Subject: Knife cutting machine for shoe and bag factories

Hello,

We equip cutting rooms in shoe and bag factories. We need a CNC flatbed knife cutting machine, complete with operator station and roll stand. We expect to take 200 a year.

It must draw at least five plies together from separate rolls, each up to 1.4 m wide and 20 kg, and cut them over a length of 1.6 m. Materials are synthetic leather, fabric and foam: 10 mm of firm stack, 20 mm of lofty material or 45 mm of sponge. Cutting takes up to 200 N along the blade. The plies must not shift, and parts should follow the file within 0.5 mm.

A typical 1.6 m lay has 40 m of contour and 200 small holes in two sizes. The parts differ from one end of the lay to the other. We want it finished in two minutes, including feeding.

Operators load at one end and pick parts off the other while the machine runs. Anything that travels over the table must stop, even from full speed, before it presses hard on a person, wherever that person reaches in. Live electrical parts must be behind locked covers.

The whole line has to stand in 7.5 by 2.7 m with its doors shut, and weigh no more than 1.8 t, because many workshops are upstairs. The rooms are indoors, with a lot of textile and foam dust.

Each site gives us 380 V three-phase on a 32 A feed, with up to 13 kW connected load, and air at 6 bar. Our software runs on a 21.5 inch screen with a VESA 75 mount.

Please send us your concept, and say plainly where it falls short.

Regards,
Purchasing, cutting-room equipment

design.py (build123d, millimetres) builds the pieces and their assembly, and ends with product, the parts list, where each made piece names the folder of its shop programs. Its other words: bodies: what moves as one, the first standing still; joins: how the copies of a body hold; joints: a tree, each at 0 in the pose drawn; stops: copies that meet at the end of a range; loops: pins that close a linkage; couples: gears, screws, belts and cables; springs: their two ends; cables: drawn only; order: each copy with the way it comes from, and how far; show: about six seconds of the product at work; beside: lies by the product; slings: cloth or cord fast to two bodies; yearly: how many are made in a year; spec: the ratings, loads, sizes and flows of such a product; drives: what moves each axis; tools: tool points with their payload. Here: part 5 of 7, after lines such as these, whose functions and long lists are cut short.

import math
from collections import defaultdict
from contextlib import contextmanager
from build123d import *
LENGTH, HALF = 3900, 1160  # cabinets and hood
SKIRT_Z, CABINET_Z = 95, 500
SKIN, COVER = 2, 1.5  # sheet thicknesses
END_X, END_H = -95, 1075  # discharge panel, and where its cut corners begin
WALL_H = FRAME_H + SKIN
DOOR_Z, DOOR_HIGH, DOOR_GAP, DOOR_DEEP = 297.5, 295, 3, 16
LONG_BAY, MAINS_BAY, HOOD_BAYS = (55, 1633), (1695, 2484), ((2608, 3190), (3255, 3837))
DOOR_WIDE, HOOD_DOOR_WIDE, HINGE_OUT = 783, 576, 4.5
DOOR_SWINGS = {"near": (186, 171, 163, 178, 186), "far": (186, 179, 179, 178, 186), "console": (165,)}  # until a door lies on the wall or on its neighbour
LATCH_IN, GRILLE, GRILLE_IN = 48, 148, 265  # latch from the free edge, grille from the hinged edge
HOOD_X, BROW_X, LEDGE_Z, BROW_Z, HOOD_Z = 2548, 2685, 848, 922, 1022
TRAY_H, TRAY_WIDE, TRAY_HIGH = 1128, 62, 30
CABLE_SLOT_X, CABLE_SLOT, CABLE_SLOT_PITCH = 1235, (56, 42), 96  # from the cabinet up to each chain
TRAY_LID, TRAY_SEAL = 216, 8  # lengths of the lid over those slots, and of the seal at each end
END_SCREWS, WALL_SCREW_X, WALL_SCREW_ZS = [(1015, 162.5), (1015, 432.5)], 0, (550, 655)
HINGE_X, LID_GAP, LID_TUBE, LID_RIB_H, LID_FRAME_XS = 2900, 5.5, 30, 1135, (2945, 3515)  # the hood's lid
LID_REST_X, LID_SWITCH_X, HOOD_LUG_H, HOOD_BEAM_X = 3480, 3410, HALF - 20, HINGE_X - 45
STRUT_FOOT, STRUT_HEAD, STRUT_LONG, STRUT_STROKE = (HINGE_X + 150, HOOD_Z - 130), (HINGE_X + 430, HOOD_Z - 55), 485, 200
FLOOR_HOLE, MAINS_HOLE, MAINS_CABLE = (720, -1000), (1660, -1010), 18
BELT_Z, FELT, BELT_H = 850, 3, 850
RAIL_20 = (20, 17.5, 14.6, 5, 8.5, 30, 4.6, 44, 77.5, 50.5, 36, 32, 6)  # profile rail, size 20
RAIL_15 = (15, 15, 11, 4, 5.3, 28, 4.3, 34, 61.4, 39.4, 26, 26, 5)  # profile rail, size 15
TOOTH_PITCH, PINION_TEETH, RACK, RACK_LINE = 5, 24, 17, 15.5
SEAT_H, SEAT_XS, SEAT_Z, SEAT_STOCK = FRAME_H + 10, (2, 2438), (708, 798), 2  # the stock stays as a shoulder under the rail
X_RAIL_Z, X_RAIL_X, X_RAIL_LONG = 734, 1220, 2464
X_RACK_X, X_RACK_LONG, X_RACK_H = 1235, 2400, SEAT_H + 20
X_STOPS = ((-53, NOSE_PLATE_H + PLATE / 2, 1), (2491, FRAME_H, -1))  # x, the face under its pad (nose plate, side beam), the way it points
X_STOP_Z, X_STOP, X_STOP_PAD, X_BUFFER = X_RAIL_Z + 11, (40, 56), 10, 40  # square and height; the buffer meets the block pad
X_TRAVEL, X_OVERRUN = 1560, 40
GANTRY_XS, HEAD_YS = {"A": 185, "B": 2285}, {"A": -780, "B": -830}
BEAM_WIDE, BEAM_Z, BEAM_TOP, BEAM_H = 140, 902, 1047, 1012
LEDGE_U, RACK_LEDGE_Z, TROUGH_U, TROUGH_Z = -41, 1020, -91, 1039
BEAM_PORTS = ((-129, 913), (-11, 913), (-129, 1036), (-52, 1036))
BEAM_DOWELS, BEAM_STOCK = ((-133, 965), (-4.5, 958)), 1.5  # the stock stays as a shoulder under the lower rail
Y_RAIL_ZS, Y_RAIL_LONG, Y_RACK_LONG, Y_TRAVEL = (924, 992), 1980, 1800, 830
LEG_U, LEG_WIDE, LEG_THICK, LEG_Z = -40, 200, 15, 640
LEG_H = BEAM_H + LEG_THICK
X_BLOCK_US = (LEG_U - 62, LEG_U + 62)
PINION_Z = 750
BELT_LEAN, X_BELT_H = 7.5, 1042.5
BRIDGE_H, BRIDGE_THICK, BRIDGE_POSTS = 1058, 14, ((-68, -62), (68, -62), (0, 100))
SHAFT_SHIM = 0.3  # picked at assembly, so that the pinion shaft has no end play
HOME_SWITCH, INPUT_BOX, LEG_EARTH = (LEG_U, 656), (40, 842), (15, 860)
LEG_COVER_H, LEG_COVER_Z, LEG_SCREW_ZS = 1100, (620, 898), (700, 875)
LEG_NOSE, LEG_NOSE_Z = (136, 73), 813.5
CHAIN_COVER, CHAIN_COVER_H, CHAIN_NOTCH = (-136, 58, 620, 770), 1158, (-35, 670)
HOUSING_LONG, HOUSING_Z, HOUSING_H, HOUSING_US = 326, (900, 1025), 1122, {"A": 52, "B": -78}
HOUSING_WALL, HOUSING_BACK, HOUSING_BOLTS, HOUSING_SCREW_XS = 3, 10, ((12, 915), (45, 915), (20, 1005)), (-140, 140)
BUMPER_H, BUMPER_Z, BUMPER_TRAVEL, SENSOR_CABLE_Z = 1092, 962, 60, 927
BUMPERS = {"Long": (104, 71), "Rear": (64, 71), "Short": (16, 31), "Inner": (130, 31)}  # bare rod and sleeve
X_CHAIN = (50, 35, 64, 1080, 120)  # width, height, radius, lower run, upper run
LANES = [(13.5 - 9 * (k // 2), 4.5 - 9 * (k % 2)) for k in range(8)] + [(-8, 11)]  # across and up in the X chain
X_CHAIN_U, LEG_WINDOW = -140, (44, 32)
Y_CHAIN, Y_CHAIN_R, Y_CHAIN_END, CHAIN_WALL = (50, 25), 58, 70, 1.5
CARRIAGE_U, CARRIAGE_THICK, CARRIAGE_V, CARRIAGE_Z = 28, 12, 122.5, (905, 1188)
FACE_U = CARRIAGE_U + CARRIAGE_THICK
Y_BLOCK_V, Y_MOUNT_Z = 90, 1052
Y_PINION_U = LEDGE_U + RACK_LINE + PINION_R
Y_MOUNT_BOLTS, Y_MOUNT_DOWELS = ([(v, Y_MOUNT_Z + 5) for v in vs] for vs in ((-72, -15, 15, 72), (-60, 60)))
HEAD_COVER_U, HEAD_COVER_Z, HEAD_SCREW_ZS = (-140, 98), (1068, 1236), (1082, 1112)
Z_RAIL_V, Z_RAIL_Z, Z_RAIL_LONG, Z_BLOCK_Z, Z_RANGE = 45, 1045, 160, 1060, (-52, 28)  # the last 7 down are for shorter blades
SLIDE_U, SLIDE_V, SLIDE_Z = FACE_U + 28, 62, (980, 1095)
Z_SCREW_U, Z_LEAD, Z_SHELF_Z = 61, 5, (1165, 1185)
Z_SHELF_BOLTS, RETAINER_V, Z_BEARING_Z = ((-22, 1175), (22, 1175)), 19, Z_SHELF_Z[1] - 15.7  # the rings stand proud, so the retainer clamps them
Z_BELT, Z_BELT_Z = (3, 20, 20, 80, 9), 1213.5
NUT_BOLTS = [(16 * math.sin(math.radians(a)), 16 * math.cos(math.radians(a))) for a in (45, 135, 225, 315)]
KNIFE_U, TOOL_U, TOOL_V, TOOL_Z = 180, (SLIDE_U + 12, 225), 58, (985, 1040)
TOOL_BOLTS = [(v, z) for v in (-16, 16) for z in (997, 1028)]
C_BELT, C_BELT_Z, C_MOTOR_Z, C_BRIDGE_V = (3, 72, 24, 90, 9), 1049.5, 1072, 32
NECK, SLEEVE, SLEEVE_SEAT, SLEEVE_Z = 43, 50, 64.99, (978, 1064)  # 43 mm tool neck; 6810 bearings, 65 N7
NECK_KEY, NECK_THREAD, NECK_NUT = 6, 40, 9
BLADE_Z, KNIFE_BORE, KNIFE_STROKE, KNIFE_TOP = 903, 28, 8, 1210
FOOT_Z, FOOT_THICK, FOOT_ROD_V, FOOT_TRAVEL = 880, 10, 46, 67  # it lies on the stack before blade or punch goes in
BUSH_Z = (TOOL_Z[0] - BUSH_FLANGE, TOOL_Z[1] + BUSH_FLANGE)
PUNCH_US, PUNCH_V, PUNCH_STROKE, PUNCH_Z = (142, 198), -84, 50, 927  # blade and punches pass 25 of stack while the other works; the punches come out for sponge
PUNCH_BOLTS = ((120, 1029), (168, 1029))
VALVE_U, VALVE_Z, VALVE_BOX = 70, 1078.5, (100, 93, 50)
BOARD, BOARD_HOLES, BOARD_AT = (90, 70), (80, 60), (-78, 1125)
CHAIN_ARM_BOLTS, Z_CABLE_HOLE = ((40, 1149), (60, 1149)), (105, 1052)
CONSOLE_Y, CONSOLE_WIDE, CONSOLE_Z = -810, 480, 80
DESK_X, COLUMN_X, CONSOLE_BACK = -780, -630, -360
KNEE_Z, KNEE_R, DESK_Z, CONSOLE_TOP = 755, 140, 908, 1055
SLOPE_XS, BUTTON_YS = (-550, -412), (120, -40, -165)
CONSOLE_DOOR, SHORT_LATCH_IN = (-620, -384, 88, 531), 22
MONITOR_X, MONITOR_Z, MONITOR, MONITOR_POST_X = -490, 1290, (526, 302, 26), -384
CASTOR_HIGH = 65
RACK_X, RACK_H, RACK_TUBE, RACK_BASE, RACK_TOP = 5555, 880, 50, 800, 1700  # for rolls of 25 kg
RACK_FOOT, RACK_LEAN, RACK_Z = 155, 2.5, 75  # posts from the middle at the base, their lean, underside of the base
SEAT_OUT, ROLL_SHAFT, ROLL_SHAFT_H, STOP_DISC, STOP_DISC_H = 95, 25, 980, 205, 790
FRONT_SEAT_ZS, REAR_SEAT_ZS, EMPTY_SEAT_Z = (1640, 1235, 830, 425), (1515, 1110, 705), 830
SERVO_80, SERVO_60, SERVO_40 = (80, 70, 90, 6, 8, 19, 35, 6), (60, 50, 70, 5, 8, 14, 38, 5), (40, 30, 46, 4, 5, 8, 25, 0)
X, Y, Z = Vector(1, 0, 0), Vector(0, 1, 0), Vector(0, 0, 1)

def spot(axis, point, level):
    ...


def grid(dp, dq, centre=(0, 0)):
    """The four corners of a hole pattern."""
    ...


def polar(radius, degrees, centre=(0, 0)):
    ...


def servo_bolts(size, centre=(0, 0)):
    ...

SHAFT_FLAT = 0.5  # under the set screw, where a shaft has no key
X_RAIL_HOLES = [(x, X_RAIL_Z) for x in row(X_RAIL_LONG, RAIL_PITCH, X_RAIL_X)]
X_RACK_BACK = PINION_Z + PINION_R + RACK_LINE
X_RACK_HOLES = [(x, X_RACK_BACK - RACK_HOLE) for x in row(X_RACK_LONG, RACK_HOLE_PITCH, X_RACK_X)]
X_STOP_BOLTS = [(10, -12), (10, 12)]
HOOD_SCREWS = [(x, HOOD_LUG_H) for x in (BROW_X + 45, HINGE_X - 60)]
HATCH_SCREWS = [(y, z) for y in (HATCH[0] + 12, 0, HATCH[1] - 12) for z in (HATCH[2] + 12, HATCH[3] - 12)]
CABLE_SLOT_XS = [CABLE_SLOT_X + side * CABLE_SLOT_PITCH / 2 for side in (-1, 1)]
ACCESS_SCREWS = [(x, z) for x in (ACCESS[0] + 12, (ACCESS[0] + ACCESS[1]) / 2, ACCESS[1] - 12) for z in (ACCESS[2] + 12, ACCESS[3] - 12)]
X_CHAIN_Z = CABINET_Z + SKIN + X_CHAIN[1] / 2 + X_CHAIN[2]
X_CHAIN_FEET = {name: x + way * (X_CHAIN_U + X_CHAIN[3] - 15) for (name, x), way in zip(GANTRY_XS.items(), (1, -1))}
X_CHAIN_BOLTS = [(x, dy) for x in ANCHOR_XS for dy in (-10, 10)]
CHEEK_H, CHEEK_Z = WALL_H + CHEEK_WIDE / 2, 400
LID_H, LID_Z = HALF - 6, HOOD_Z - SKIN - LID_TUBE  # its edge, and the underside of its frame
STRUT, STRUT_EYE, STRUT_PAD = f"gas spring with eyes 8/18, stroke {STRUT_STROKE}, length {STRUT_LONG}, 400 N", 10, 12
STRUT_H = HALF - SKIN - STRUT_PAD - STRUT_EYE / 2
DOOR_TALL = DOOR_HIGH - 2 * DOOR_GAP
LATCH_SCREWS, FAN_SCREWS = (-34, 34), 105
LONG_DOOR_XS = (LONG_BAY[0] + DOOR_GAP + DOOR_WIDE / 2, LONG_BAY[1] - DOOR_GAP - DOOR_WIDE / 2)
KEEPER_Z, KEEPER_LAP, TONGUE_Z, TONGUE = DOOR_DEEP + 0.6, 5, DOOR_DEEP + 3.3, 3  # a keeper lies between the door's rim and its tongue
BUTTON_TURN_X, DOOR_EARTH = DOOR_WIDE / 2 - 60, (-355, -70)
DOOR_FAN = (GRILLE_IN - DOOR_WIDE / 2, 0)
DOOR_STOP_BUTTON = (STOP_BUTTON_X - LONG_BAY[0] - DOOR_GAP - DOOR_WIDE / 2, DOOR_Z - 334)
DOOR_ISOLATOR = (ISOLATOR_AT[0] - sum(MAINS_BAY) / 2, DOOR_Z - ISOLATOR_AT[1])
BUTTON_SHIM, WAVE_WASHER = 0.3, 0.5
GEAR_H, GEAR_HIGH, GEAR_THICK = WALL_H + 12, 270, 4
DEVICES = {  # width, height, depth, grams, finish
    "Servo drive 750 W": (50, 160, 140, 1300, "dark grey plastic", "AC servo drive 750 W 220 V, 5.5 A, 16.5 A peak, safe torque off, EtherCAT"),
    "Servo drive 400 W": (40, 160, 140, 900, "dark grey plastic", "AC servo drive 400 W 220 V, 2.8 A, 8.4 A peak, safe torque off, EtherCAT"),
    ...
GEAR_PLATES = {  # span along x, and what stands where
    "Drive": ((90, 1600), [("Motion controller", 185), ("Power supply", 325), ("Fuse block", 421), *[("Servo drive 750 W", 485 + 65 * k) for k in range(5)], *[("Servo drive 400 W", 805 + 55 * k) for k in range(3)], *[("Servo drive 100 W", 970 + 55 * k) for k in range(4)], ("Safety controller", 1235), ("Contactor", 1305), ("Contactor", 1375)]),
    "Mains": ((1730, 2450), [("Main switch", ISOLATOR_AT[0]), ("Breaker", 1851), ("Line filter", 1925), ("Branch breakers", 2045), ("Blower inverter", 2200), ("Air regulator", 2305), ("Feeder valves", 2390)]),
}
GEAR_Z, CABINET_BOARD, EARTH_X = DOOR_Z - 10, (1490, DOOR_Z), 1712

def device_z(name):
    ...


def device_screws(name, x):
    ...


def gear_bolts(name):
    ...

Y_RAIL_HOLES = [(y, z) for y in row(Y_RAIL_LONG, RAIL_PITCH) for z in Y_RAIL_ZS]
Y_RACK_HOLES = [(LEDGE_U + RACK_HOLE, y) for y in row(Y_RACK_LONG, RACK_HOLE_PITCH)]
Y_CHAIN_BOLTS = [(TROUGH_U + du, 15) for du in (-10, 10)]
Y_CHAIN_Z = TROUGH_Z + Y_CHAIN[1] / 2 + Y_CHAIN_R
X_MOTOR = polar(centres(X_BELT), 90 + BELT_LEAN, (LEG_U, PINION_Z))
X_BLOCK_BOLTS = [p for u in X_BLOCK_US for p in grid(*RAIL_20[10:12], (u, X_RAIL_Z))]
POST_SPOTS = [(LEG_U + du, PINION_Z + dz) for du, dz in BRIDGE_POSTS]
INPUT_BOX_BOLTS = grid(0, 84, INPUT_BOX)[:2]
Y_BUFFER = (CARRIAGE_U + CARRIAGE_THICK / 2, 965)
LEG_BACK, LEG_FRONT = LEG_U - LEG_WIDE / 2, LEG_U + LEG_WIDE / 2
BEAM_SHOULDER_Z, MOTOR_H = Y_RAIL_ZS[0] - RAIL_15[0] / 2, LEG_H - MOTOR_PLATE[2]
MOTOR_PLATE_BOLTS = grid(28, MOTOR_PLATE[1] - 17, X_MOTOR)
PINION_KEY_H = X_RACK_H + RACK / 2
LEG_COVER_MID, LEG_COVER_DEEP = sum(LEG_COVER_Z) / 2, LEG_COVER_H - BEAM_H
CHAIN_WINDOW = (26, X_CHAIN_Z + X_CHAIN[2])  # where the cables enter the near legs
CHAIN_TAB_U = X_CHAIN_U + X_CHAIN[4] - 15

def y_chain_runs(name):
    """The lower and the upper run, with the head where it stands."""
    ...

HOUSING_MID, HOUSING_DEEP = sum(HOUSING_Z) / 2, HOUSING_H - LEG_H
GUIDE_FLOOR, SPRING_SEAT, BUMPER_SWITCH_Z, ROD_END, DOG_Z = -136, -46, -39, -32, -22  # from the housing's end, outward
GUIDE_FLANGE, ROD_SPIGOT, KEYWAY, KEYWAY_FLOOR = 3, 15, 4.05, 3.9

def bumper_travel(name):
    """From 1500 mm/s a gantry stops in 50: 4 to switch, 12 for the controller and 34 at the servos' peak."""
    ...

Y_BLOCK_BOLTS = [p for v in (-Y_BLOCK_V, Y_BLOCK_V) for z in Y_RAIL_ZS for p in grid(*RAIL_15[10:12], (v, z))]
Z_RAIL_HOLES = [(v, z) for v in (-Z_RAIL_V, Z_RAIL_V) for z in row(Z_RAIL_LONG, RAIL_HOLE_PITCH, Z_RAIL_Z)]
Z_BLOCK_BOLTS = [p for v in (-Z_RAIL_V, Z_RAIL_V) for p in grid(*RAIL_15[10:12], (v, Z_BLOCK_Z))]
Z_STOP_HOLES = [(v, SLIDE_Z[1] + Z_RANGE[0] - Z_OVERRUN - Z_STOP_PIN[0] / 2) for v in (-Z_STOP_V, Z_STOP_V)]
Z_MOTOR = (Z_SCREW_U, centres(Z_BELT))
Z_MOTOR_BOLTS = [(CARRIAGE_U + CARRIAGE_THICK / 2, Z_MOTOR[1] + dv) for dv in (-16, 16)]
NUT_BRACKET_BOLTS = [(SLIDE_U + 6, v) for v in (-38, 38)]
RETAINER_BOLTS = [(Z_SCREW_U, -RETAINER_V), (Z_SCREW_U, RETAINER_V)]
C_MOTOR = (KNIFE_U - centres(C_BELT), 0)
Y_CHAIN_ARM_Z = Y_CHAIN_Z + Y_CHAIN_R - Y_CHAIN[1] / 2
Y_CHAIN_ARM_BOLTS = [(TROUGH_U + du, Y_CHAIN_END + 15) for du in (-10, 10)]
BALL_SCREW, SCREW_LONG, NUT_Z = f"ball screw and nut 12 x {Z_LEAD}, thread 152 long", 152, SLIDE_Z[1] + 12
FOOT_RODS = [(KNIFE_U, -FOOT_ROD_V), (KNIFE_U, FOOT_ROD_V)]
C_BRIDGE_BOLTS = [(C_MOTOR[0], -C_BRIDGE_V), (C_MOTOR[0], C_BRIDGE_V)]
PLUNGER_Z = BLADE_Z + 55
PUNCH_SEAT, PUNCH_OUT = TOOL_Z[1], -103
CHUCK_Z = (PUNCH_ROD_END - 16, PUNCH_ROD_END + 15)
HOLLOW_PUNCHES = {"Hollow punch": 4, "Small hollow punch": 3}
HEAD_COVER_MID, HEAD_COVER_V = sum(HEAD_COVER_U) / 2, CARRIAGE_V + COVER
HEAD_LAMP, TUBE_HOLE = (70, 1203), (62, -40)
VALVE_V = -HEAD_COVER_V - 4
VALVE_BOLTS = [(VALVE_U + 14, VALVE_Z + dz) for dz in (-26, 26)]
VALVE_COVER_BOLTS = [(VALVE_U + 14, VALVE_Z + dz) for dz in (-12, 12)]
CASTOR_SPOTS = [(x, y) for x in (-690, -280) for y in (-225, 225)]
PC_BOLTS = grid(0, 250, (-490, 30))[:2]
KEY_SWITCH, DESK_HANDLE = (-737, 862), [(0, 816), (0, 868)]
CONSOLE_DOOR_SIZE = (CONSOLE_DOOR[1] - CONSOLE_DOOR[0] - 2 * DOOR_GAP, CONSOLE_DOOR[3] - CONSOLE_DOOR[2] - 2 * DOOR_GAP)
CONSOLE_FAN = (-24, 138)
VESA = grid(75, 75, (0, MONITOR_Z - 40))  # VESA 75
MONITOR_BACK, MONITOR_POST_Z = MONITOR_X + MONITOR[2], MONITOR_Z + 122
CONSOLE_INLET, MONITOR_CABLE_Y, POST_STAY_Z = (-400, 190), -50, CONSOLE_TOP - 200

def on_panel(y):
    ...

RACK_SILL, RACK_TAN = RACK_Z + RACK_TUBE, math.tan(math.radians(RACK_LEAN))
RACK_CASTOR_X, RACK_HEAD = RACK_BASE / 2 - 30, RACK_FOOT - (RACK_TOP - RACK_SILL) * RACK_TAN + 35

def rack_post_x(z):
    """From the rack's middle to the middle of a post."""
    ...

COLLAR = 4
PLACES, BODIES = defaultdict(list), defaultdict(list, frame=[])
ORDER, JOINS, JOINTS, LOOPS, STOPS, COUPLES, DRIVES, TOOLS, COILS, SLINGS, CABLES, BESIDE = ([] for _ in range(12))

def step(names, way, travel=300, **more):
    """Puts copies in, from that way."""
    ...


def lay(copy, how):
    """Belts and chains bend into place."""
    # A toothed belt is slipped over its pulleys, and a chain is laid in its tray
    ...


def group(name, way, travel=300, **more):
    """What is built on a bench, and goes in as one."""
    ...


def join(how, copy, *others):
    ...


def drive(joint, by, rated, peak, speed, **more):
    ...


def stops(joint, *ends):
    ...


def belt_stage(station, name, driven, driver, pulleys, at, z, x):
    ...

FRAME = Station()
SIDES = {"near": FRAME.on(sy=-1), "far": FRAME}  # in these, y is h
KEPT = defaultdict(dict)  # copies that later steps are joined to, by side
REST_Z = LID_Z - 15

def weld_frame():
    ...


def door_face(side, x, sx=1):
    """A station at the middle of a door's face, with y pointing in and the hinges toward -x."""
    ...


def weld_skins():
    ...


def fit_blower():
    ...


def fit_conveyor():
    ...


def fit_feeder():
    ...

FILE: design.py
# ---------------------------------------------------------------- gantries
def fit_x_guides(gantries):
    for name, side in SIDES.items():
        blocks = [g.on(sy=side.sy).put("X block", (u, SEAT_H, X_RAIL_Z), Y) for g in gantries.values() for u in X_BLOCK_US]
        step([side.put("X rail", (X_RAIL_X, SEAT_H, X_RAIL_Z), Y), *blocks], side.way(Y))
        side.rail_screws(RAIL_20, "Y", X_RAIL_HOLES, SEAT_H, blocks, X)
        side.fit("Rack bar", Y, (0, SEAT_H + 10, 0))
        KEPT[name]["rack"] = side.fit("X rack", Y, (X_RACK_X, X_RACK_H, X_RACK_BACK), Y, X)
        side.screws("ISO4762", 5, 40, "Y", X_RACK_HOLES, X_RACK_H + RACK - 6)
        for x, face, way in X_STOPS:
            end = side.on(at=(x, face + X_STOP_PAD, X_STOP_Z), sx=way)
            with group(f"end stop {name} {x}", side.way(Y), 100):
                end.fit("End stop", Y, z=Y, x=X)
                end.fit("X buffer", X, (X_STOP[0] / 2, X_BUFFER, 0), X, travel=30)
            end.screws("ISO4762", 6, 65, "Y", X_STOP_BOLTS, X_STOP[1])


X_PINION_AXIS, X_BELT_WAY = Vector(LEG_U, 0, PINION_Z), spot("Y", polar(1, 90 + BELT_LEAN), 0)


def fit_leg(gantry, label, side_name):
    """The leg plate with its pinion shaft, built on the bench and screwed to its blocks."""
    leg, tag, axis, lean = gantry.on(sy=SIDES[side_name].sy), f"{label} {side_name}", X_PINION_AXIS, X_BELT_WAY
    shaft = leg.joint("X pinion " + tag, "hinge", axis + Y * X_BELT_H, Y)
    leg.fit_all("Block pad", Y, [(u, SEAT_H + RAIL_20[5], X_RAIL_Z) for u in X_BLOCK_US], Y)
    with group("leg " + tag, leg.way(Y), 250):
        plate = leg.fit("Leg plate", Y, (0, BEAM_H, 0))
        leg.dowels("Y", BEAM_DOWELS, MOTOR_H, plate)
        inner = leg.bearing(shaft, "6003", Y, axis + Y * (LEG_H - 10), plate, Y)
        spindle = shaft.fit("Pinion shaft", Y, axis, Y, lean)
        shaft.fit("Key 5x5x14", lean, axis + Y * PINION_KEY_H + lean * 4.5, lean, Y, travel=20)
        pinion = shaft.fit("X pinion", -Y, axis + Y * X_RACK_H, Y, lean)
        join("press", spindle, pinion, inner)
        leg.fit("Y buffer", -Y, spot("Y", Y_BUFFER, BEAM_H), -Y, travel=30)
        leg.fit("Safety input box", Y, spot("Y", INPUT_BOX, LEG_H), Y, Z, travel=40)
        leg.screws("ISO4762", 4, 12, "Y", INPUT_BOX_BOLTS, LEG_H + 4)
        if side_name == "near":
            leg.fit("Home switch", Y, spot("Y", HOME_SWITCH, WALL_H + 22), Y, travel=70)
            leg.fit("Sensor nut M12", -Y, spot("Y", HOME_SWITCH, BEAM_H), -Y, travel=40)
            leg.screws("ISO4762", 5, 10, "Y", [LEG_EARTH], LEG_H)
    leg.screws("ISO4762", 5, 30, "Y", X_BLOCK_BOLTS, LEG_H)
    COUPLES.append({"follows": shaft.body, "drive": gantry.body, "ratio": -360 / (TOOTH_PITCH * PINION_TEETH), "between": [pinion, KEPT[side_name]["rack"]], "unit": True})
    return leg, shaft, spindle


def fit_x_drive(tag, leg, shaft, spindle):
    """The motor goes into the beam from outside, plugged and on its plate, and comes out with the leg left on."""
    axis, lean, motor_axis = X_PINION_AXIS, X_BELT_WAY, spot("Y", X_MOTOR, 0)
    rotor = leg.joint("X rotor " + tag, "hinge", motor_axis + Y * X_BELT_H, Y)
    with group("X motor " + tag, leg.way(Y), 200):
        motor = [leg.put("X servo case", motor_axis + Y * MOTOR_H, Y, Z), rotor.put("X servo shaft", motor_axis + Y * MOTOR_H, Y, lean)]
        step(motor, leg.way(-Y))
        small = rotor.fit("X motor pulley", Y, motor_axis + Y * X_BELT_H, -Y, lean)
        rotor.set_screw(5, 6, motor_axis + Y * (X_BELT_H - 15) - lean * 9.5, -lean)
        leg.fit("X motor plate", Y, motor_axis + Y * MOTOR_H, Y, Z, travel=60)
        leg.screws("ISO4762", 6, 16, "Y", servo_bolts(SERVO_80, X_MOTOR), MOTOR_H - SERVO_80[4], -1, travel=130)
    leg.screws("ISO4762", 5, 10, "Y", MOTOR_PLATE_BOLTS, LEG_H - 5)
    with group("X pulley " + tag, leg.way(Y), 100):
        large = shaft.fit("X driven pulley", Y, axis + Y * X_BELT_H, Y, lean)
        join("press", shaft.fit("Locking bush", Y, axis + Y * X_BELT_H, Y, lean, travel=40), large, spindle)  # its cones press on bore and shaft; eased, it lets the gantry be squared
    belt_stage(leg, "X belt", shaft, rotor, [small, large], axis + Y * X_BELT_H, Y, lean)
    leg.fit_all("Bridge post", Y, [spot("Y", p, LEG_H) for p in POST_SPOTS], Y)
    shaft.fit("Shaft shim", Y, axis + Y * (BRIDGE_H - SHAFT_SHIM), Y, travel=30)
    with group("bridge " + tag, leg.way(Y), 100):
        bridge = leg.fit("Bridge", Y, axis + Y * BRIDGE_H, Y, Z)
        leg.bearing(shaft, "6003", -Y, axis + Y * BRIDGE_H, bridge, Y)
    leg.screws("ISO4762", 6, 60, "Y", POST_SPOTS, BRIDGE_H + BRIDGE_THICK)
    drive(leg.body, motor, 450, 1350, 1500)  # 2.39 N m x 4 x 0.9 / 19.1 mm


def fit_bumper(end, name, kind):
    """end: a station at the housing's end, with x pointing out."""
    (bare, sleeve), travel = BUMPERS[kind], bumper_travel(kind)
    rod, sensor = end.joint(name, "slide", (0, 0, 0), end.way(X), range=[-travel, 0]), name.startswith("outer")
    with group(name, end.way(X), 170):
        guide_copy = end.fit("Bumper guide", X, z=X, x=Z)
        spring = end.fit("Bumper spring", X, (GUIDE_FLOOR, 0, 0), X, travel=150)
        spacer_copy = rod.fit("Spring spacer", X, z=X, travel=90)
        rod_copy = rod.fit(kind + " bumper rod", X, z=X, x=Z, travel=50)
        dog = end.fit("Dog screw M6x6", -Z, (DOG_Z, 0, -KEYWAY_FLOOR - 0.2), -Z, travel=20)
        sleeve_copy = rod.fit("Sensor sleeve" if sensor else "Short sleeve", X, (bare, 0, 0), X, Z, travel=30)
        rod.fit("Dog screw M6x6", -Z, (bare + ROD_SPIGOT / 2, 0, -KEYWAY_FLOOR), -Z, travel=30)
        rod.fit("Bumper tip", X, (bare + sleeve, 0, 0), X, travel=30)
        if sensor:
            rod.fit("Infrared sensor", Y, (bare + sleeve / 2, -22, 0), Y, travel=60)
    end.fit("Panel nut", -X, (-HOUSING_WALL, 0, 0), -X, Z, path=[X * (GUIDE_FLOOR - 10), -Y * 100])
    end.fit("Bumper switch", Z, (BUMPER_SWITCH_Z, 0, 6.6), travel=12)
    end.fit("Sensor nut M8", Z, (BUMPER_SWITCH_Z, 0, 9.9), x=Y, travel=22)
    COILS.append({"copy": spring, "from": [end.body, end.point((GUIDE_FLOOR, 0, 0))], "to": [name, end.point((SPRING_SEAT, 0, 0))]})
    stops(name, (0, rod_copy, dog), (-travel, spacer_copy if travel == BUMPER_TRAVEL else sleeve_copy, guide_copy))

def cover_leg(gantry, leg, label, side_name):
    tag, face = f"{label} {side_name}", leg.on(sy=-1)
    with group("leg cover " + tag, leg.way(Y), 120):
        cover = face.fit(side_name.title() + " leg cover", -Y, (LEG_U, -LEG_COVER_H, LEG_COVER_MID), Y, X)
        face.fit("Leg nose", X, (LEG_FRONT + COVER + LEG_NOSE[0] / 2, -LEG_COVER_H, LEG_NOSE_Z), Y, X, weld=[cover])
        leg.fit("Leg cap", Z, (LEG_BACK, LEG_COVER_H - 37, LEG_COVER_Z[1]), weld=[cover])
        if side_name == "near":
            leg.fit("Chain tab", Y, (CHAIN_TAB_U, 0, X_CHAIN_Z + X_CHAIN[2] - X_CHAIN[1] / 2), weld=[cover])
            face.fit("Chain cover", -Y, (sum(CHAIN_COVER[:2]) / 2, -CHAIN_COVER_H, sum(CHAIN_COVER[2:]) / 2), Y, X, weld=[cover])
            leg.push_in("Leg grommet", spot("Y", CHAIN_WINDOW, LEG_COVER_H - COVER), -Y, cover)
    for u, way in ((LEG_BACK - COVER, -1), (LEG_FRONT + COVER, 1)):
        leg.screws("ISO7380", 4, 8, "X", [(BEAM_H + LEG_THICK / 2, z) for z in LEG_SCREW_ZS], u, way)
    middle = HOUSING_US[label]
    leg.fit("Housing back " + label, Y, (0, LEG_H + HOUSING_BACK / 2, 0), travel=100)
    leg.screws("ISO4762", 5, 20, "Y", HOUSING_BOLTS, LEG_H + HOUSING_BACK)
    with group("sensor housing " + tag, leg.way(Y), 120):
        housing = face.fit("Sensor housing", -Y, (middle, -HOUSING_H, HOUSING_MID), Y, X)
        for way in (-1, 1):
            leg.push_in("Cable bush 7", (middle + way * HOUSING_LONG / 2, BUMPER_H, SENSOR_CABLE_Z), X * way, housing)
        for way, kind, where in ((-1, "Long" if label == "A" else "Rear", "outer"), (1, "Inner" if tag == "A far" else "Short", "inner")):
            fit_bumper(leg.on(at=(middle + way * HOUSING_LONG / 2, BUMPER_H, BUMPER_Z), sx=way), f"{where} bumper {tag}", kind)
    leg.screws("ISO7380", 4, 10, "Z", [(middle + x, LEG_H + HOUSING_BACK / 2) for x in HOUSING_SCREW_XS], HOUSING_Z[1])


def fit_gantry(gantry, label):
    y = HEAD_YS[label]
    head = gantry.joint("Y " + label, "slide", (CARRIAGE_U, y, 960), Y, range=[-Y_TRAVEL - y, Y_TRAVEL - y]).on(at=(0, y, 0))
    legs = {"near": fit_leg(gantry, label, "near")}
    with group("beam " + label, Y, 200):
        gantry.fit("Beam", Z)
        for z in Y_RAIL_ZS:
            blocks = [head.put("Y block", (0, v, z), X) for v in (-Y_BLOCK_V, Y_BLOCK_V)]
            step([gantry.put("Y rail", (0, 0, z), X), *blocks], gantry.way(X))
            gantry.rail_screws(RAIL_15, "X", [p for p in Y_RAIL_HOLES if p[1] == z], 0, blocks, Y)
        y_rack = gantry.fit("Y rack", Z, (LEDGE_U, 0, RACK_LEDGE_Z), Z, -Y)
        gantry.screws("ISO4762", 5, 20, "Z", Y_RACK_HOLES, RACK_LEDGE_Z + RACK - 6)
    legs["near"][0].screws("ISO4762", 8, 25, "Y", BEAM_PORTS, LEG_H - 8)
    legs["far"] = fit_leg(gantry, label, "far")
    legs["far"][0].screws("ISO4762", 8, 25, "Y", BEAM_PORTS, LEG_H - 8)
    for side_name, leg in legs.items():
        fit_x_drive(f"{label} {side_name}", *leg)
        cover_leg(gantry, leg[0], label, side_name)
    chain = FRAME.on(at=gantry.point((0, 0, 0)), sx=gantry.sx).put("X cable chain", (X_CHAIN_U, -TRAY_H, X_CHAIN_Z))
    lay(chain, "threaded")
    ends = [X_CHAIN_Z + side * X_CHAIN[2] - X_CHAIN[1] / 2 + CHAIN_WALL for side in (-1, 1)]
    FRAME.screws("ISO7380", 4, 10, "Z", [(X_CHAIN_FEET[label], dy - TRAY_H) for dy in (-10, 10)], ends[0])
    gantry.screws("ISO7380", 4, 8, "Z", [(CHAIN_TAB_U, dy - TRAY_H) for dy in (-10, 10)], ends[1], travel=170)
    SLINGS.append([chain, "frame", gantry.body])
    fit_head(gantry, head, label, y_rack)
    return head


def fit_carriage(head, slide):
    carriage = head.fit("Carriage", X, (CARRIAGE_U + CARRIAGE_THICK / 2, 0, 0))
    head.dowels("X", Y_MOUNT_DOWELS, FACE_U, carriage)
    join("press", carriage, *head.fit_all("Dowel 8x24", X, [spot("X", p, CARRIAGE_U) for p in Z_STOP_HOLES], X, travel=30))
    head.fit("Chain arm", -X, (0, 0, Y_CHAIN_ARM_Z - 6))
    head.screws("ISO4762", 5, 20, "X", CHAIN_ARM_BOLTS, FACE_U)
    head.valve_board("X", BOARD_AT, CARRIAGE_U, -1, Z)
    for v in (-Z_RAIL_V, Z_RAIL_V):
        pair = [head.put("Z rail", (FACE_U, v, Z_RAIL_Z), X, Z), slide.put("Z block", (FACE_U, v, Z_BLOCK_Z), X, Z)]
        step(pair, head.way(X))
        head.rail_screws(RAIL_15, "X", [p for p in Z_RAIL_HOLES if p[0] == v], FACE_U, pair[1:], Z)


def fit_y_drive(head, label, y_rack):
    axis = Vector(Y_PINION_U, 0, 0)
    shaft = head.joint("Y pinion " + label, "hinge", axis + Z * RACK_LEDGE_Z, Z)
    head.fit("Mesh shim", -X, travel=30)
    with group("Y drive " + label, head.way(-X), 100):
        head.fit("Y motor mount", Z, (0, 0, Y_MOUNT_Z))
        motor = head.servo(shaft, "Y geared servo", Z, axis + Z * (Y_MOUNT_Z + 10), -Z, -X)
        head.screws("ISO4762", 5, 16, "Z", servo_bolts(SERVO_60, (Y_PINION_U, 0)), Y_MOUNT_Z + 10 + SERVO_60[4])
        pinion = shaft.fit("Y pinion", -Z, axis + Z * (RACK_LEDGE_Z + 1), Z, -X)
        shaft.set_screw(5, 6, axis + Vector(7, 0, RACK_LEDGE_Z + 24), X)
    head.screws("ISO4762", 5, 20, "X", Y_MOUNT_BOLTS, FACE_U)
    COUPLES.append({"follows": shaft.body, "drive": head.body, "ratio": head.sx * 360 / (TOOTH_PITCH * PINION_TEETH), "between": [pinion, y_rack], "unit": True})
    drive(head.body, motor, 240, 720, 1500)  # 4.8 N m / 19.1 mm, less friction


def fit_ball_screw(head, slide, label):
    axis = Vector(Z_SCREW_U, 0, 0)
    screw = head.joint("Z screw " + label, "hinge", axis + Z * Z_SHELF_Z[0], Z)
    with group("ball screw " + label, head.way(X)):
        shelf = head.fit("Z bearing shelf", Z)
        lower, upper = (head.bearing(screw, "7000", Z, axis + Z * (Z_BEARING_Z + dz), shelf) for dz in (0, 8))
        head.fit("Bearing retainer", Z, (0, 0, Z_BEARING_Z + 16))
        head.screws("ISO4762", 4, 10, "Z", RETAINER_BOLTS, Z_BEARING_Z + 19)
        spindle, nut = screw.put("Ball screw", axis + Z * Z_BEARING_Z, x=Y), slide.put("Ball nut", axis + Z * NUT_Z)
        step([spindle, nut], -Z)
        join("press", spindle, lower, upper)
        screw.fit("Screw lock nut", Z, axis + Z * (Z_BEARING_Z + 16))
        pulley = screw.fit("Z pulley", Z, axis + Z * Z_BELT_Z, -Z, Y)
        screw.set_screw(4, 4, axis + Vector(0, SHAFT_FLAT - 4, Z_BELT_Z - 10.5), -Y)
        slide.fit("Nut bracket", -Z)
        slide.screws("ISO4762", 4, 20, "Z", [(Z_SCREW_U + du, dv) for du, dv in NUT_BOLTS], NUT_Z + 10)
    head.screws("ISO4762", 5, 20, "X", Z_SHELF_BOLTS, CARRIAGE_U, -1)
    COUPLES.append({"follows": screw.body, "drive": slide.body, "ratio": -360 / Z_LEAD, "between": [spindle, nut], "unit": True})
    return screw, pulley


def fit_z_motor(head, slide, label, screw, driven):
    axis = spot("Z", Z_MOTOR, 0)
    rotor = head.joint("Z rotor " + label, "hinge", axis + Z * Z_BELT_Z, Z)
    with group("Z motor " + label, head.way(X), 100):
        head.fit("Z motor plate", Z, (0, 0, CARRIAGE_Z[1] + 3))
        motor = head.servo(rotor, "Z servo", -Z, axis + Z * CARRIAGE_Z[1], Z, Y)
        head.screws("ISO4762", 4, 10, "Z", servo_bolts(SERVO_40, Z_MOTOR), CARRIAGE_Z[1] - SERVO_40[4], -1)
        driver = rotor.fit("Z pulley", Z, axis + Z * Z_BELT_Z, -Z, Y)
        rotor.set_screw(4, 4, axis + Vector(0, SHAFT_FLAT - 4, Z_BELT_Z - 10.5), -Y)
    head.screws("ISO4762", 4, 12, "Z", Z_MOTOR_BOLTS, CARRIAGE_Z[1] + 6)
    belt_stage(head, "Z belt", screw, rotor, [driver, driven], (Z_SCREW_U, 0, Z_BELT_Z), Z, Y)
    drive(slide.body, motor, 330, 1000, 250, brake=True)  # 0.32 N m x 2 pi x 0.85 / 5 mm


def fit_tool_block(slide, label):
    """Slide, steering sleeve with its drive, bushes for the presser foot, and knife."""
    axis, motor_axis = Vector(KNIFE_U, 0, 0), spot("Z", C_MOTOR, 0)
    sleeve = slide.joint("C " + label, "hinge", axis + Z * TOOL_Z[0], Z)
    rotor = slide.joint("C rotor " + label, "hinge", motor_axis + Z * C_BELT_Z, Z)
    knife = sleeve.joint("knife " + label, "slide", axis + Z * PLUNGER_Z, Z, range=[-KNIFE_STROKE, 0])
    foot = slide.joint("foot " + label, "slide", axis + Z * FOOT_Z, Z, range=[0, FOOT_TRAVEL])
    with group("tool block " + label, slide.way(X)):
        tool_block = slide.fit("Tool block", X)
        bushes = [slide.fit_all("Foot bush", way, [(u, v, z) for u, v in FOOT_RODS], way) for way, z in zip((-Z, Z), TOOL_Z)]
        join("press", tool_block, *bushes[0], *bushes[1])
        slide.fit("Z slide", -X)
        slide.screws("ISO4762", 6, 25, "X", TOOL_BOLTS, SLIDE_U, -1)
        lower = slide.bearing(sleeve, "6810", -Z, axis + Z * TOOL_Z[0], tool_block)
        upper = slide.bearing(sleeve, "6810", Z, axis + Z * (TOOL_Z[1] - 7), tool_block)
        join("press", sleeve.fit("Steering sleeve", -Z, axis), lower, upper)
        driven = sleeve.fit("C sleeve pulley", Z, axis + Z * C_BELT_Z, Z, -X)
        sleeve.set_screw(4, 6, axis + Vector(SLEEVE / 2, 0, C_BELT_Z + 10.5), X)
    slide.screws("ISO4762", 4, 16, "X", Z_BLOCK_BOLTS, TOOL_U[0])
    slide.screws("ISO4762", 5, 20, "Z", NUT_BRACKET_BOLTS, NUT_Z)
    with group("C motor " + label, Z, 150):
        slide.fit("C motor bridge", Z)
        motor = [slide.put("C servo case", motor_axis + Z * C_MOTOR_Z, -Z, Y), rotor.put("C servo shaft", motor_axis + Z * C_MOTOR_Z, -Z, -X)]
        step(motor, Z)
        slide.screws("ISO4762", 4, 10, "Z", servo_bolts(SERVO_40, C_MOTOR), C_MOTOR_Z + SERVO_40[4])
        driver = rotor.fit("C motor pulley", -Z, motor_axis + Z * C_BELT_Z, Z, -X)
        rotor.set_screw(4, 4, motor_axis + Vector(4 - SHAFT_FLAT, 0, C_BELT_Z + 10.5), X)
    slide.screws("ISO4762", 5, 40, "Z", C_BRIDGE_BOLTS, C_MOTOR_Z)
    belt_stage(slide, "C belt", sleeve, rotor, [driver, driven], axis + Z * C_BELT_Z, Z, -X)
    drive(sleeve.body, motor, 0.9, 2.7, 6000)  # 0.32 N m x 3
    with group("knife " + label, Z, 350):
        oscillator = sleeve.unit(knife, ("Knife cylinder", "Knife plunger"), Z, axis)
        blade = knife.fit("Blade", -Z, axis, travel=40)
        knife.set_screw(4, 4, axis + Vector(-2.5, 0, PLUNGER_Z + 7), -X)
    sleeve.fit("Neck nut", -Z, axis + Z * (SLEEVE_Z[0] - NECK_NUT), travel=90)
    drive(knife.body, oscillator, 250, 250, 1850)  # 7000 strokes a minute at 6 bar
    stops(knife.body, (-KNIFE_STROKE, *oscillator), (0, *oscillator))
    TOOLS.append({"on": blade, "at": slide.point(axis + Z * BLADE_Z), "payload_kg": 2})
    return foot, bushes


def fit_foot(slide, foot, bushes, label):
    seat = FOOT_Z + FOOT_THICK
    with group("presser foot " + label, -Z, 150):
        foot.fit("Presser foot", Z, (KNIFE_U, 0, FOOT_Z))
        foot.fit_all("Foot rod", Z, [(u, v, 0) for u, v in FOOT_RODS])
        sleeves = foot.fit_all("Foot stop", Z, [(u, v, seat) for u, v in FOOT_RODS], travel=160)
        springs = foot.fit_all("Foot spring", Z, [(u, v, seat) for u, v in FOOT_RODS], travel=160)
    nuts = foot.nuts("ISO7040", 6, "Z", FOOT_RODS, BUSH_Z[1])
    COILS.extend({"copy": s, "from": [foot.body, foot.point((u, v, seat))], "to": [slide.body, slide.point((u, v, BUSH_Z[0]))]} for s, (u, v) in zip(springs, FOOT_RODS))
    stops(foot.body, (0, nuts[0], bushes[1][0]), (FOOT_TRAVEL, sleeves[0], bushes[0][0]))


def fit_punches(slide, label):
    with group("punches " + label, slide.way(X)):
        slide.fit("Punch holder", Z, (0, 0, PUNCH_SEAT - 11))
        for k, u in enumerate(PUNCH_US):
            axis = Vector(u, PUNCH_V, 0)
            punch = slide.joint(f"punch {label}{k + 1}", "slide", axis + Z * PUNCH_Z, Z, range=[-PUNCH_STROKE, 0])
            spindle = punch.joint(f"spindle {label}{k + 1}", "hinge", axis + Z * PUNCH_Z, Z)
            unit = [body.put(name, axis + Z * PUNCH_SEAT, Z, -Y) for body, name in ((slide, "Punch cylinder"), (punch, "Punch piston"), (spindle, "Punch spindle"))]
            step(unit, Z)
            spindle.fit("Punch chuck", -Z, axis, Z, -Y)
            spindle.fit(list(HOLLOW_PUNCHES)[k], -Z, axis, Z, -Y)
            spindle.set_screw(5, 6, axis + Vector(0, SHAFT_FLAT - 4, CHUCK_Z[0] + 6), -Y)
            drive(punch.body, unit[:2], 290, 290, 400)
            drive(spindle.body, unit[1:], 0.3, 0.45, 12000)
            stops(punch.body, (-PUNCH_STROKE, *unit[:2]), (0, *unit[:2]))
    slide.screws("ISO4762", 6, 55, "Y", PUNCH_BOLTS, PUNCH_OUT, -1)


def fit_head(gantry, head, label, y_rack):
    slide = head.joint("Z " + label, "slide", (SLIDE_U, 0, Z_BLOCK_Z), Z, range=list(Z_RANGE), after={"foot " + label: BELT_Z - FOOT_Z - Z_RANGE[0]})  # the belt pushes the foot up
    with group("head " + label, head.way(X)):
        fit_carriage(head, slide)
        screw, pulley = fit_ball_screw(head, slide, label)
        fit_y_drive(head, label, y_rack)
        foot, bushes = fit_tool_block(slide, label)
        fit_z_motor(head, slide, label, screw, pulley)
        fit_foot(slide, foot, bushes, label)
    head.screws("ISO4762", 4, 16, "X", Y_BLOCK_BOLTS, FACE_U, travel=220)
    fit_punches(slide, label)
    chain = gantry.put("Y cable chain " + label, (TROUGH_U, y_chain_runs(label)[0], Y_CHAIN_Z), Z, -Y)
    lay(chain, "threaded")
    gantry.screws("ISO7380", 4, 8, "Z", Y_CHAIN_BOLTS, TROUGH_Z + CHAIN_WALL, path=[Z * 50, gantry.way(X) * 200])
    head.screws("ISO7380", 4, 8, "Z", Y_CHAIN_ARM_BOLTS, Y_CHAIN_ARM_Z + CHAIN_WALL)
    SLINGS.append([chain, gantry.body, head.body])
    with group("head cover " + label, Z):
        cover = head.fit("Head cover", Z, (HEAD_COVER_MID, 0, HEAD_COVER_Z[1]), -Z, X)
        head.push_in("Cable bush 40", (*TUBE_HOLE, HEAD_COVER_Z[1]), Z, cover)
        head.panel_device("Head lamp", (HEAD_LAMP[0], -HEAD_COVER_V, HEAD_LAMP[1]), -Y, COVER)
    edge = [(CARRIAGE_U + CARRIAGE_THICK / 2, z) for z in HEAD_SCREW_ZS]
    head.screws("ISO7380", 4, 8, "Y", edge, HEAD_COVER_V)
    head.fit("Valve plate", -Y, (0, VALVE_V + 2, 0), travel=60)
    head.screws("ISO7380", 4, 12, "Y", edge, VALVE_V, -1)
    head.fit("Head valves", -Y, (VALVE_BOLTS[0][0], VALVE_V, VALVE_Z), -Y, X, travel=60)
    head.screws("ISO4762", 4, 20, "Y", VALVE_BOLTS, VALVE_V - 16, -1)
    head.fit("Valve cover", -Y, (VALVE_U, -HEAD_COVER_V - VALVE_BOX[2], VALVE_Z), Y, X, travel=70)
    head.screws("ISO7380", 4, 8, "Y", VALVE_COVER_BOLTS, -HEAD_COVER_V - VALVE_BOX[2], -1)


# ---------------------------------------------------------------- electrics, hood and doors
def fit_gear_plates():
    front, near = -GEAR_H - GEAR_THICK, KEPT["near"]
    FRAME.push_in("Cable bush 56", (*FLOOR_HOLE, SKIRT_Z), -Z, near["cabinet"])
    FRAME.fit("Mains gland", Z, (*MAINS_HOLE, SKIRT_Z + SKIN), path=[Z * 80, X * 100, -Y * 300])
    FRAME.fit("Gland nut", -Z, (*MAINS_HOLE, SKIRT_Z), -Z, travel=40)
    for x, side in zip(CABLE_SLOT_XS, (-1, 1)):
        FRAME.push_in("Tray grommet", (x, -TRAY_H, CABINET_Z + SKIN), Z, near["tray"])
        join("glue", FRAME.fit("Tray seal", Z, (CABLE_SLOT_X + side * (TRAY_LID - TRAY_SEAL - 2) / 2, -TRAY_H, X_CHAIN_Z - X_CHAIN[2]), travel=50), near["tray"])  # bedded in sealant
    posts = [(CABLE_SLOT_X, dy - TRAY_H) for _, dy in X_CHAIN_BOLTS[:2]]
    FRAME.fit_all("Tray standoff", Z, [(*p, CABINET_Z + SKIN) for p in posts], travel=50)
    FRAME.fit("Tray lid", Z, (CABLE_SLOT_X, -TRAY_H, CABINET_Z + TRAY_HIGH), travel=50)
    FRAME.screws("ISO7380", 4, 8, "Z", posts, CABINET_Z + TRAY_HIGH + SKIN)
    FRAME.push_in("Cable bush 70", (HOOD_X, -CHEEK_H, CHEEK_Z), -X, near["cheek"])
    FRAME.fit("Earth bar", -Y, (EARTH_X, -GEAR_H, DOOR_Z), -Y, Z)
    FRAME.screws("ISO4762", 6, 16, "Y", [(EARTH_X, DOOR_Z)], -GEAR_H - 8, -1)
    for name, (_, devices) in GEAR_PLATES.items():
        with group(name + " gear plate", -Y):
            FRAME.fit(name + " gear plate", -Y, (0, -GEAR_H, 0))
            names = [FRAME.put(device, (x, front, device_z(device)), -Y, X) for device, x in devices]
            step(names, -Y, 100)
            FRAME.screws("ISO7380", 4, 6, "Y", [p for device, x in devices for p in device_screws(device, x)], front - 2, -1)
            if name == "Drive":
                FRAME.valve_board("Y", CABINET_BOARD, front, -1, X)
        FRAME.screws("ISO4762", 6, 12, "Y", gear_bolts(name), front, -1, locked=True)


def fit_door(at, side, number, name, skin, keeper, wide=DOOR_WIDE, tall=DOOR_TALL, latch_in=LATCH_IN, fan=None, button=None, behind=None):
    """behind: the number of the other door of a pair, which opens first. This one then has a turn-button inside, and gives the other's keeper."""
    tag, other = f"{side} door {number}", f"{side} door {behind}"
    pin, opening = Vector(-wide / 2 - DOOR_GAP / 2, -HINGE_OUT, 0), -Z * at.sx * at.sy
    hook = {} if behind else {"turn": {"at": at.point((wide / 2, DOOR_DEEP, 0)), "axis": -opening, "angle": 6}, "path": [at.way(-X) * 15, at.way(-Y) * 150]}
    pivot = Vector(BUTTON_TURN_X, 0, SHORT_LATCH_IN - tall / 2) if behind else Vector(wide / 2 - latch_in, 0, 0)
    first, holders = {other + " latch": 90, other: 90} if behind else {}, [keeper]
    swing = at.joint(tag, "hinge", pin, opening, range=[0, DOOR_SWINGS[side][number - 1]], after={**first, tag + " latch": 90}, holds_by=holders)
    with group(tag, at.way(-Y), 150, **hook):
        leaf = swing.fit(name, -Y, z=Y, x=X)
        for dz in (50 - tall / 2, tall / 2 - 50):
            pair = at.unit(swing, ("Hinge frame leaf", "Hinge door leaf"), -Y, (pin.X, 0, dz), Y, X)
            join("weld", pair[0], skin)
            join("weld", pair[1], leaf)
        if name == "Isolator door":
            swing.fit("Door boss", Y, spot("Y", DOOR_EARTH, COVER), Y, weld=[leaf])
            swing.screws("ISO4762", 6, 12, "Y", [DOOR_EARTH], TONGUE_Z, locked=False)
        if behind:
            keeper = swing.fit("Door keeper", Y, (wide / 2 + 2 * DOOR_GAP, COVER, 0), Y, -X, weld=[leaf])
            swing.fit("Door boss", Y, pivot + Y * COVER, Y, weld=[leaf])
        else:
            lever = swing.joint(tag + " latch", "hinge", pivot, Y, range=[0, 90])
            JOINTS[-1]["holds_by"] = swing.unit(lever, ("Latch body", "Latch lever"), -Y, pivot, Y, X)
            swing.screws("ISO7380", 4, 6, "Y", [(pivot.X, dz) for dz in LATCH_SCREWS], COVER)
            holders.append(lever.fit("Long tongue" if latch_in == LATCH_IN else "Short tongue", Y, pivot, Y, X, travel=40))
            lever.screws("ISO7380", 5, 10, "Y", [(pivot.X, 0)], TONGUE_Z + TONGUE, locked=True)
        if fan:
            swing.unit(swing, ("Filter grille", "Filter mat"), -Y, (fan[0], 0, -fan[1]), Y, X)
            swing.fit("Cabinet fan", Y, (fan[0], COVER, -fan[1]), Y, X)
            swing.screws("ISO4762", 4, 45, "Y", grid(FAN_SCREWS, FAN_SCREWS, (fan[0], -fan[1])), COVER + 38, locked=False)  # thread lock would crack the grille
        if button:
            swing.panel_device(button[0], Vector(button[1][0], 0, -button[1][1]), -Y, COVER)
    if behind:  # a wave washer keeps the turn-button where it is put
        turn = swing.joint(tag + " latch", "hinge", pivot, Y)
        with group(tag + " turn-button", at.way(Y), path=[at.way(move) for move in (Y * 18, Z * 10, X * 200, -Y * 300)]):
            swing.fit("Shoulder screw", Y, pivot + Y * TONGUE_Z, Y)
            washer = swing.fit("Wave washer M8", -Y, pivot + Y * (TONGUE_Z + BUTTON_SHIM + TONGUE), Y, travel=20)
            holders.append(turn.fit("Short tongue", -Y, pivot + Y * BUTTON_SHIM, Y, -Z, travel=20))
            swing.fit("Shim ring", -Y, pivot + Y * TONGUE_Z, Y, travel=20)
        JOINTS[-1]["holds_by"] = [washer, holders[-1]]
    return keeper


def lid_swing():
    """The lid opens until its struts are fully out."""
    foot, head = (Vector(x - HINGE_X, z - HOOD_Z) for x, z in (STRUT_FOOT, STRUT_HEAD))
    return math.degrees(math.acos((foot.length ** 2 + head.length ** 2 - STRUT_LONG ** 2) / (2 * foot.length * head.length))) - foot.get_angle(head)


def fit_hood():
    """The back of the hood lifts, to lay the plies in by hand."""
    rests = [side.fit("Buffer", Z, (LID_REST_X, HOOD_LUG_H, REST_Z), travel=60) for side in SIDES.values()]
    SIDES["near"].fit("Lid switch", Z, (LID_SWITCH_X, HOOD_LUG_H, LID_Z - 2), -Z, travel=90)
    SIDES["near"].fit("Sensor nut M12", Z, (LID_SWITCH_X, HOOD_LUG_H, REST_Z), travel=60)
    strut, foot, head = [], spot("Y", STRUT_FOOT, STRUT_H), spot("Y", STRUT_HEAD, STRUT_H)
    lid, along = FRAME.joint("lid", "hinge", (HINGE_X, 0, HOOD_Z), -Y, range=[0, lid_swing()], holds_by=strut), (head - foot).normalized()
    with group("hood", Z):
        top = FRAME.fit("Hood top", Z)
        FRAME.fit("Hood beam", -Z, (HOOD_BEAM_X, 0, 0), weld=[top])
        leaves = FRAME.unit(lid, ("Lid hinge fixed leaf", "Lid hinge moving leaf"), X, (HINGE_X, 0, HOOD_Z))
        sheet = lid.fit("Hood lid", Z, weld=leaves[1:])
        join("weld", top, leaves[0])
        beams = [lid.fit("Lid beam", -Z, (x, 0, 0), weld=[sheet]) for x in LID_FRAME_XS]
        for name, side in SIDES.items():
            edge = lid.on(sy=side.sy)
            rib = edge.fit("Lid rib", -Z, (0, LID_RIB_H, 0), weld=[sheet, *beams])
            edge.fit("Strut lug", -Z, head - Y * ((STRUT_EYE + STRUT_PAD) / 2), weld=[rib])
            rod = side.joint("strut " + name, "hinge", foot, Y)
            tube = rod.joint("strut tube " + name, "slide", head, along)
            strut[:] = rod.put("Gas spring rod", foot, along, Y.cross(along)), tube.put("Gas spring tube", head, along, Y.cross(along))
            step(list(strut), side.way(Y), 60)
            edge.fit("Strut pin", Y, head - Y * (STRUT_EYE / 2), Y, travel=40)
            LOOPS.append({"between": [tube.body, lid.body], "at": side.point(head), "axis": Y})
    stops("lid", (0, rib, rests[-1]), (lid_swing(), *strut))
    for side in SIDES.values():
        side.screws("ISO7380", 6, 8, "Z", HOOD_SCREWS, HOOD_Z)
        side.fit("Strut pin", -Y, foot + Y * (STRUT_EYE / 2), -Y, path=[-Y * 23, -X * 60, -Z * 120, Y * 200])


def close_body():
    fit_hood()
    FRAME.fit("End panel", -X, travel=100)
    FRAME.screws("ISO7380", 4, 10, "X", [(side * h, z) for h, z in END_SCREWS for side in (-1, 1)], END_X - SKIN, -1)
    FRAME.fit("Blower hatch", X, (LENGTH, 0, 0))
    FRAME.screws("ISO7380", 4, 8, "X", HATCH_SCREWS, LENGTH + COVER)
    for name, side in SIDES.items():
        side.fit("Access panel", Y, (0, HALF + COVER / 2, 0))
        side.screws("ISO7380", 4, 8, "Y", ACCESS_SCREWS, HALF + COVER)
        skin, hood, keepers = (KEPT[name][key] for key in ("cabinet", "hood", "keepers"))
        left, right, mains = door_face(side, LONG_DOOR_XS[0]), door_face(side, LONG_DOOR_XS[1], -1), door_face(side, sum(MAINS_BAY) / 2)
        if name == "near":
            keeper = fit_door(left, name, 1, "Stop door", skin, keepers[0], fan=DOOR_FAN, button=("Emergency stop", DOOR_STOP_BUTTON), behind=2)
            fit_door(right, name, 2, "Fan door", skin, keeper, fan=DOOR_FAN)
            fit_door(mains, name, 3, "Isolator door", skin, keepers[1], button=("Isolator", DOOR_ISOLATOR))
        else:
            keeper = fit_door(left, name, 1, "Blank door", skin, keepers[0], behind=2)
            fit_door(right, name, 2, "Plain door", skin, keeper)
            fit_door(mains, name, 3, "Plain door", skin, keepers[1])
        for span, sx, number, keeper in zip(HOOD_BAYS, (1, -1), (4, 5), keepers[2:]):
            fit_door(door_face(side, sum(span) / 2, sx), name, number, "Hood door", hood, keeper, HOOD_DOOR_WIDE)


# ---------------------------------------------------------------- console and roll rack
CONSOLE, RACK_STAND = FRAME.on(at=(0, CONSOLE_Y, 0)), FRAME.on(at=(RACK_X, 0, 0))


def build_console():
    at, side_y = CONSOLE, CONSOLE_WIDE / 2 - SKIN / 2
    with group("console", -X, 600):
        base = at.fit("Console base", Z)
        sides = [at.fit("Console near side", -Y, (0, -side_y, 0), weld=[base]), at.fit("Console far side", Y, (0, side_y, 0), weld=[base])]
        front = at.fit("Console front", -X, weld=[base, *sides])
        x0, x1, z0, z1 = CONSOLE_DOOR
        keeper = at.fit("Console keeper", X, (0, KEEPER_Z - CONSOLE_WIDE / 2, (z0 + z1) / 2), weld=[front])
        desk = at.fit("Console desk", Z, weld=sides)
        post = at.fit("Monitor post", Z, (MONITOR_POST_X, 0, 0), weld=[desk])
        stay = at.fit("Post stay", -Z, (MONITOR_POST_X, 0, POST_STAY_Z), weld=[post], path=[-Z * 30, X * 200])
        arm = at.fit("Monitor arm", Z, (MONITOR_POST_X, 0, MONITOR_Z - 40), weld=[post])
        at.fit("Monitor plate", -X, weld=[arm])
        at.fit("Console back", X, weld=[base, desk, stay, *sides])
        by_door = [-Z * 520, -Y * 600]
        at.fit("Desk handle", -X, (DESK_X, 0, 0), travel=30)
        at.screws("ISO7380", 4, 8, "X", DESK_HANDLE, DESK_X + SKIN, path=[X * 280, *by_door])
        for y, name in zip(BUTTON_YS, ("Start button", "Reset button", "Emergency stop")):
            at.panel_device(name, on_panel(y).origin, on_panel(y).z_dir, SKIN, by_door)
        at.panel_device("Key switch", spot("Y", KEY_SWITCH, -CONSOLE_WIDE / 2), -Y, SKIN, [X * 240, *by_door])
        at.fit("Computer", Z, (PC_BOLTS[0][0], (PC_BOLTS[0][1] + PC_BOLTS[1][1]) / 2, CONSOLE_Z), path=[Z * 20, -Y * 600])
        at.screws("ISO4762", 6, 12, "Z", PC_BOLTS, CONSOLE_Z + 3, locked=True, path=[Z * 200, -Y * 600])
        at.push_in("Cable bush 40", (*CONSOLE_INLET, CASTOR_HIGH), -Z, base)
        at.push_in("Cable bush 22", (MONITOR_POST_X, MONITOR_CABLE_Y, CONSOLE_TOP), Z, desk)
        at.push_in("Post plug", (MONITOR_POST_X, 0, MONITOR_POST_Z), Z, post)
        at.fit_all("Castor", -Z, [(x, y, CASTOR_HIGH) for x, y in CASTOR_SPOTS], travel=30)
        fit_door(at.on(at=((x0 + x1) / 2, -CONSOLE_WIDE / 2, (z0 + z1) / 2), sx=-1), "console", 1, "Console door", sides[0], keeper, *CONSOLE_DOOR_SIZE, SHORT_LATCH_IN, CONSOLE_FAN)
        at.unit(at, ("Monitor case", "Monitor screen"), -X, (0, 0, 0))
        at.screws("ISO4762", 4, 12, "X", VESA, MONITOR_BACK + 4)
        join("rests", at.fit("Keyboard", Z, (-700, 85, DESK_Z), travel=60), desk)
        join("rests", at.fit("Mouse", Z, (-680, -135, DESK_Z), travel=60), desk)

def build_rack():
    lean, seats, bases, heads = math.radians(RACK_LEAN), defaultdict(list), [], []
    with group("roll rack", X, 600):
        for sy in (-1, 1):
            side = RACK_STAND.on(at=(0, sy * RACK_H, 0), sy=sy)
            bases.append(side.fit("Rack base", Z))
            for x in (-RACK_CASTOR_X, RACK_CASTOR_X):
                side.fit("Castor pad", -Z, (x, 0, 0), travel=50, weld=bases[-1:])
            posts = [side.on(sx=sx).fit("Rack post", Z, (RACK_FOOT, 0, RACK_SILL), (-math.sin(lean), 0, math.cos(lean)), (-math.cos(lean), 0, -math.sin(lean)), weld=bases[-1:]) for sx in (-1, 1)]
            heads.append(side.fit("Rack head", Z, weld=posts))
            for sx, post, zs in zip((-1, 1), posts, (FRONT_SEAT_ZS, REAR_SEAT_ZS)):
                for z in zs:
                    x = sx * (rack_post_x(z) + SEAT_OUT)
                    seats[x, z].append(side.fit("Shaft seat", Y, (x, RACK_TUBE / 2 + 2.5, z), x=X * sx, weld=[post]))
            if sy < 0:
                ties = [RACK_STAND.fit("Rack tie", Y, (x, 0, z + RACK_TUBE / 2), weld=[end]) for x, z, end in ((-250, RACK_Z, bases[0]), (250, RACK_Z, bases[0]), (0, RACK_TOP, heads[0]))]
        for tie, end in zip(ties, (bases[1], bases[1], heads[1])):
            join("weld", tie, end)
        for sy, base, head in zip((-1, 1), bases, heads):
            for sx in (-1, 1):
                RACK_STAND.push_in("Rack plug", (sx * RACK_BASE / 2, sy * RACK_H, RACK_Z + RACK_TUBE / 2), X * sx, base)
                RACK_STAND.push_in("Rack plug", (sx * RACK_HEAD, sy * RACK_H, RACK_TOP + RACK_TUBE / 2), X * sx, head)
        RACK_STAND.fit_all("Castor", -Z, [(x, y, CASTOR_HIGH) for x, y in grid(2 * RACK_CASTOR_X, 2 * RACK_H)], travel=30)
        for (x, z), pair in seats.items():
            if z != EMPTY_SEAT_Z:
                with group(f"roll shaft {z}", Z, 60):
                    shaft = RACK_STAND.fit("Roll shaft", Z, (x, 0, z))
                    for h in (RACK_H + RACK_TUBE / 2 - 1 - COLLAR, RACK_H + RACK_TUBE / 2 + 6):
                        RACK_STAND.fit("Shaft collar", -Y, (x, -h, z), -Y, travel=120, weld=[shaft])
                    for sy in (-1, 1):
                        end = RACK_STAND.on(at=(x, sy * STOP_DISC_H, z), sy=sy)
                        with group(f"stop disc {z} {sy}", Y, ROLL_SHAFT_H - sy * STOP_DISC_H + 60):
                            hub = end.fit("Disc hub", Y, z=Y, x=Z)
                            end.fit("Stop disc", -Y, z=Y, weld=[hub])
                        end.fit("Clamp knob", Z, (0, 25, ROLL_SHAFT / 2 + 20), travel=30)
                        end.push_in("Shaft plug", (0, ROLL_SHAFT_H - STOP_DISC_H, 0), Y, shaft)
                join("rests", shaft, *pair)


def lay_out():
    weld_frame()
    weld_skins()
    gantries = {label: FRAME.joint("X " + label, "slide", (x, 0, X_RAIL_Z), X, range=ends).on(at=(x, 0, 0), sx=sx) for (label, x), sx, ends in zip(GANTRY_XS.items(), (1, -1), ([-X_OVERRUN, X_TRAVEL], [-X_TRAVEL, 0]))}
    fit_x_guides(gantries)
    fit_blower()
    fit_conveyor()
    fit_feeder()
    heads = {label: fit_gantry(gantry, label) for label, gantry in gantries.items()}
    fit_gear_plates()
    close_body()
    build_console()
    fitted = len(BODIES["frame"])
    build_rack()
    BESIDE.extend(BODIES["frame"][fitted:])
    return gantries, heads


GANTRIES, HEADS = lay_out()


# ================================================================ cables and tubes
GREY, ORANGE, DARK, RED, PALE, TEAL = "grey rubber", "#d9772b rubber", "black rubber", "#e0404f rubber", "#e8dfe6 rubber", "#4fb3b8 rubber"
EARTH = "green yellow rubber"
STANDS = defaultdict(list)  # where each kind of device stands along the gear plates
for device_name, device_x in (device for _, devices in GEAR_PLATES.values() for device in devices):
    STANDS[device_name].append(device_x)
DUCT_Z, LOW_DUCT_Z = 452, 160  # over and under the devices
SERVICE_H = 1115  # along the hood's bays
FLOOR_LINE = ((450, -1160), (60, -1215), (-175, -1060), (-140, -800))


def cable(d, finish, *runs):
    """A run is a station and points on it; corners are rounded to four diameters, or to a point's fourth number."""
    spots = [(station.body, station.point(p[:3]), p[3] if len(p) > 3 else 4 * d) for station, *points in runs for p in map(tuple, points)]
    ways = [b[1] - a[1] for a, b in zip(spots, spots[1:])]
    reach = [0, *(r * math.tan(math.radians(a.get_angle(b)) / 2) for (_, _, r), a, b in zip(spots[1:], ways, ways[1:])), 0]
    room = [min(1, (way.length + 0.01) / (a + b + 0.01)) for way, a, b in zip(ways, reach, reach[1:])]
    reach = [r * min(room[max(k - 1, 0):k + 1]) for k, r in enumerate(reach)]
    through = []
    for (body, start, _), (next_body, end, _), way, a, b in zip(spots, spots[1:], ways, reach, reach[1:]):
        along = way.normalized()
        through.append([body, start + along * a, along])
        if way.length - a - b > 1:
            through.append([next_body, end - along * b, along])
    CABLES.append({"d": d, "finish": finish, "through": through})


def terminal(name, k=0, dx=0, side=1, z=DUCT_Z):
    """From the upper or lower terminals of a device to that height."""
    _, high, deep = DEVICES[name][:3]
    x, y = STANDS[name][k] + dx, 15 - GEAR_H - deep
    return [(x, y, device_z(name) + side * high / 2), (x, y, z)]


def board_terminal(plug, out=50):
    """From a socket of the cabinet's board forward and up."""
    x, z = CABINET_BOARD[0] + plug[0], CABINET_BOARD[1] + plug[1]
    return [(x, -GEAR_H - GEAR_THICK - 14, z), (x, -GEAR_H - out, z), (x, -GEAR_H - out, 425)]


def link(d, finish, start, end, *between):
    cable(d, finish, (FRAME, *start, *between, *end[::-1]))


def up_to_gantry(label, start, lane):
    """From the cabinet through the X chain and up the near leg, in one of nine lanes."""
    gantry, (column, layer) = GANTRIES[label], LANES[lane]
    y, radius, level = -TRAY_H - column, X_CHAIN[2] + layer, DUCT_Z + 18 * (label == "B") - layer
    rise, u, h = X_CHAIN_U + X_CHAIN[3] + 60 + layer, CHAIN_WINDOW[0] + column, LEG_COVER_H - 11.5 - layer
    turn = (start[1][0] + max(-90, min(90, (gantry.point((rise, 0, 0)).X - start[1][0]) / 3)), y, level)
    fixed = (gantry.on("frame"), (rise, y, level), (rise, y, X_CHAIN_Z - radius), (X_CHAIN_U + X_CHAIN[3] - 40, y, X_CHAIN_Z - radius))
    moving = (gantry, (X_CHAIN_U - radius, y, X_CHAIN_Z - radius, radius), (X_CHAIN_U - radius, y, X_CHAIN_Z + radius, radius), (u - 14, y, X_CHAIN_Z + radius), (u, -h, X_CHAIN_Z + radius), (u, -h, X_CHAIN_Z + radius + 120))
    return [(FRAME, start[0], (*start[1][:2], level), turn), fixed, moving]
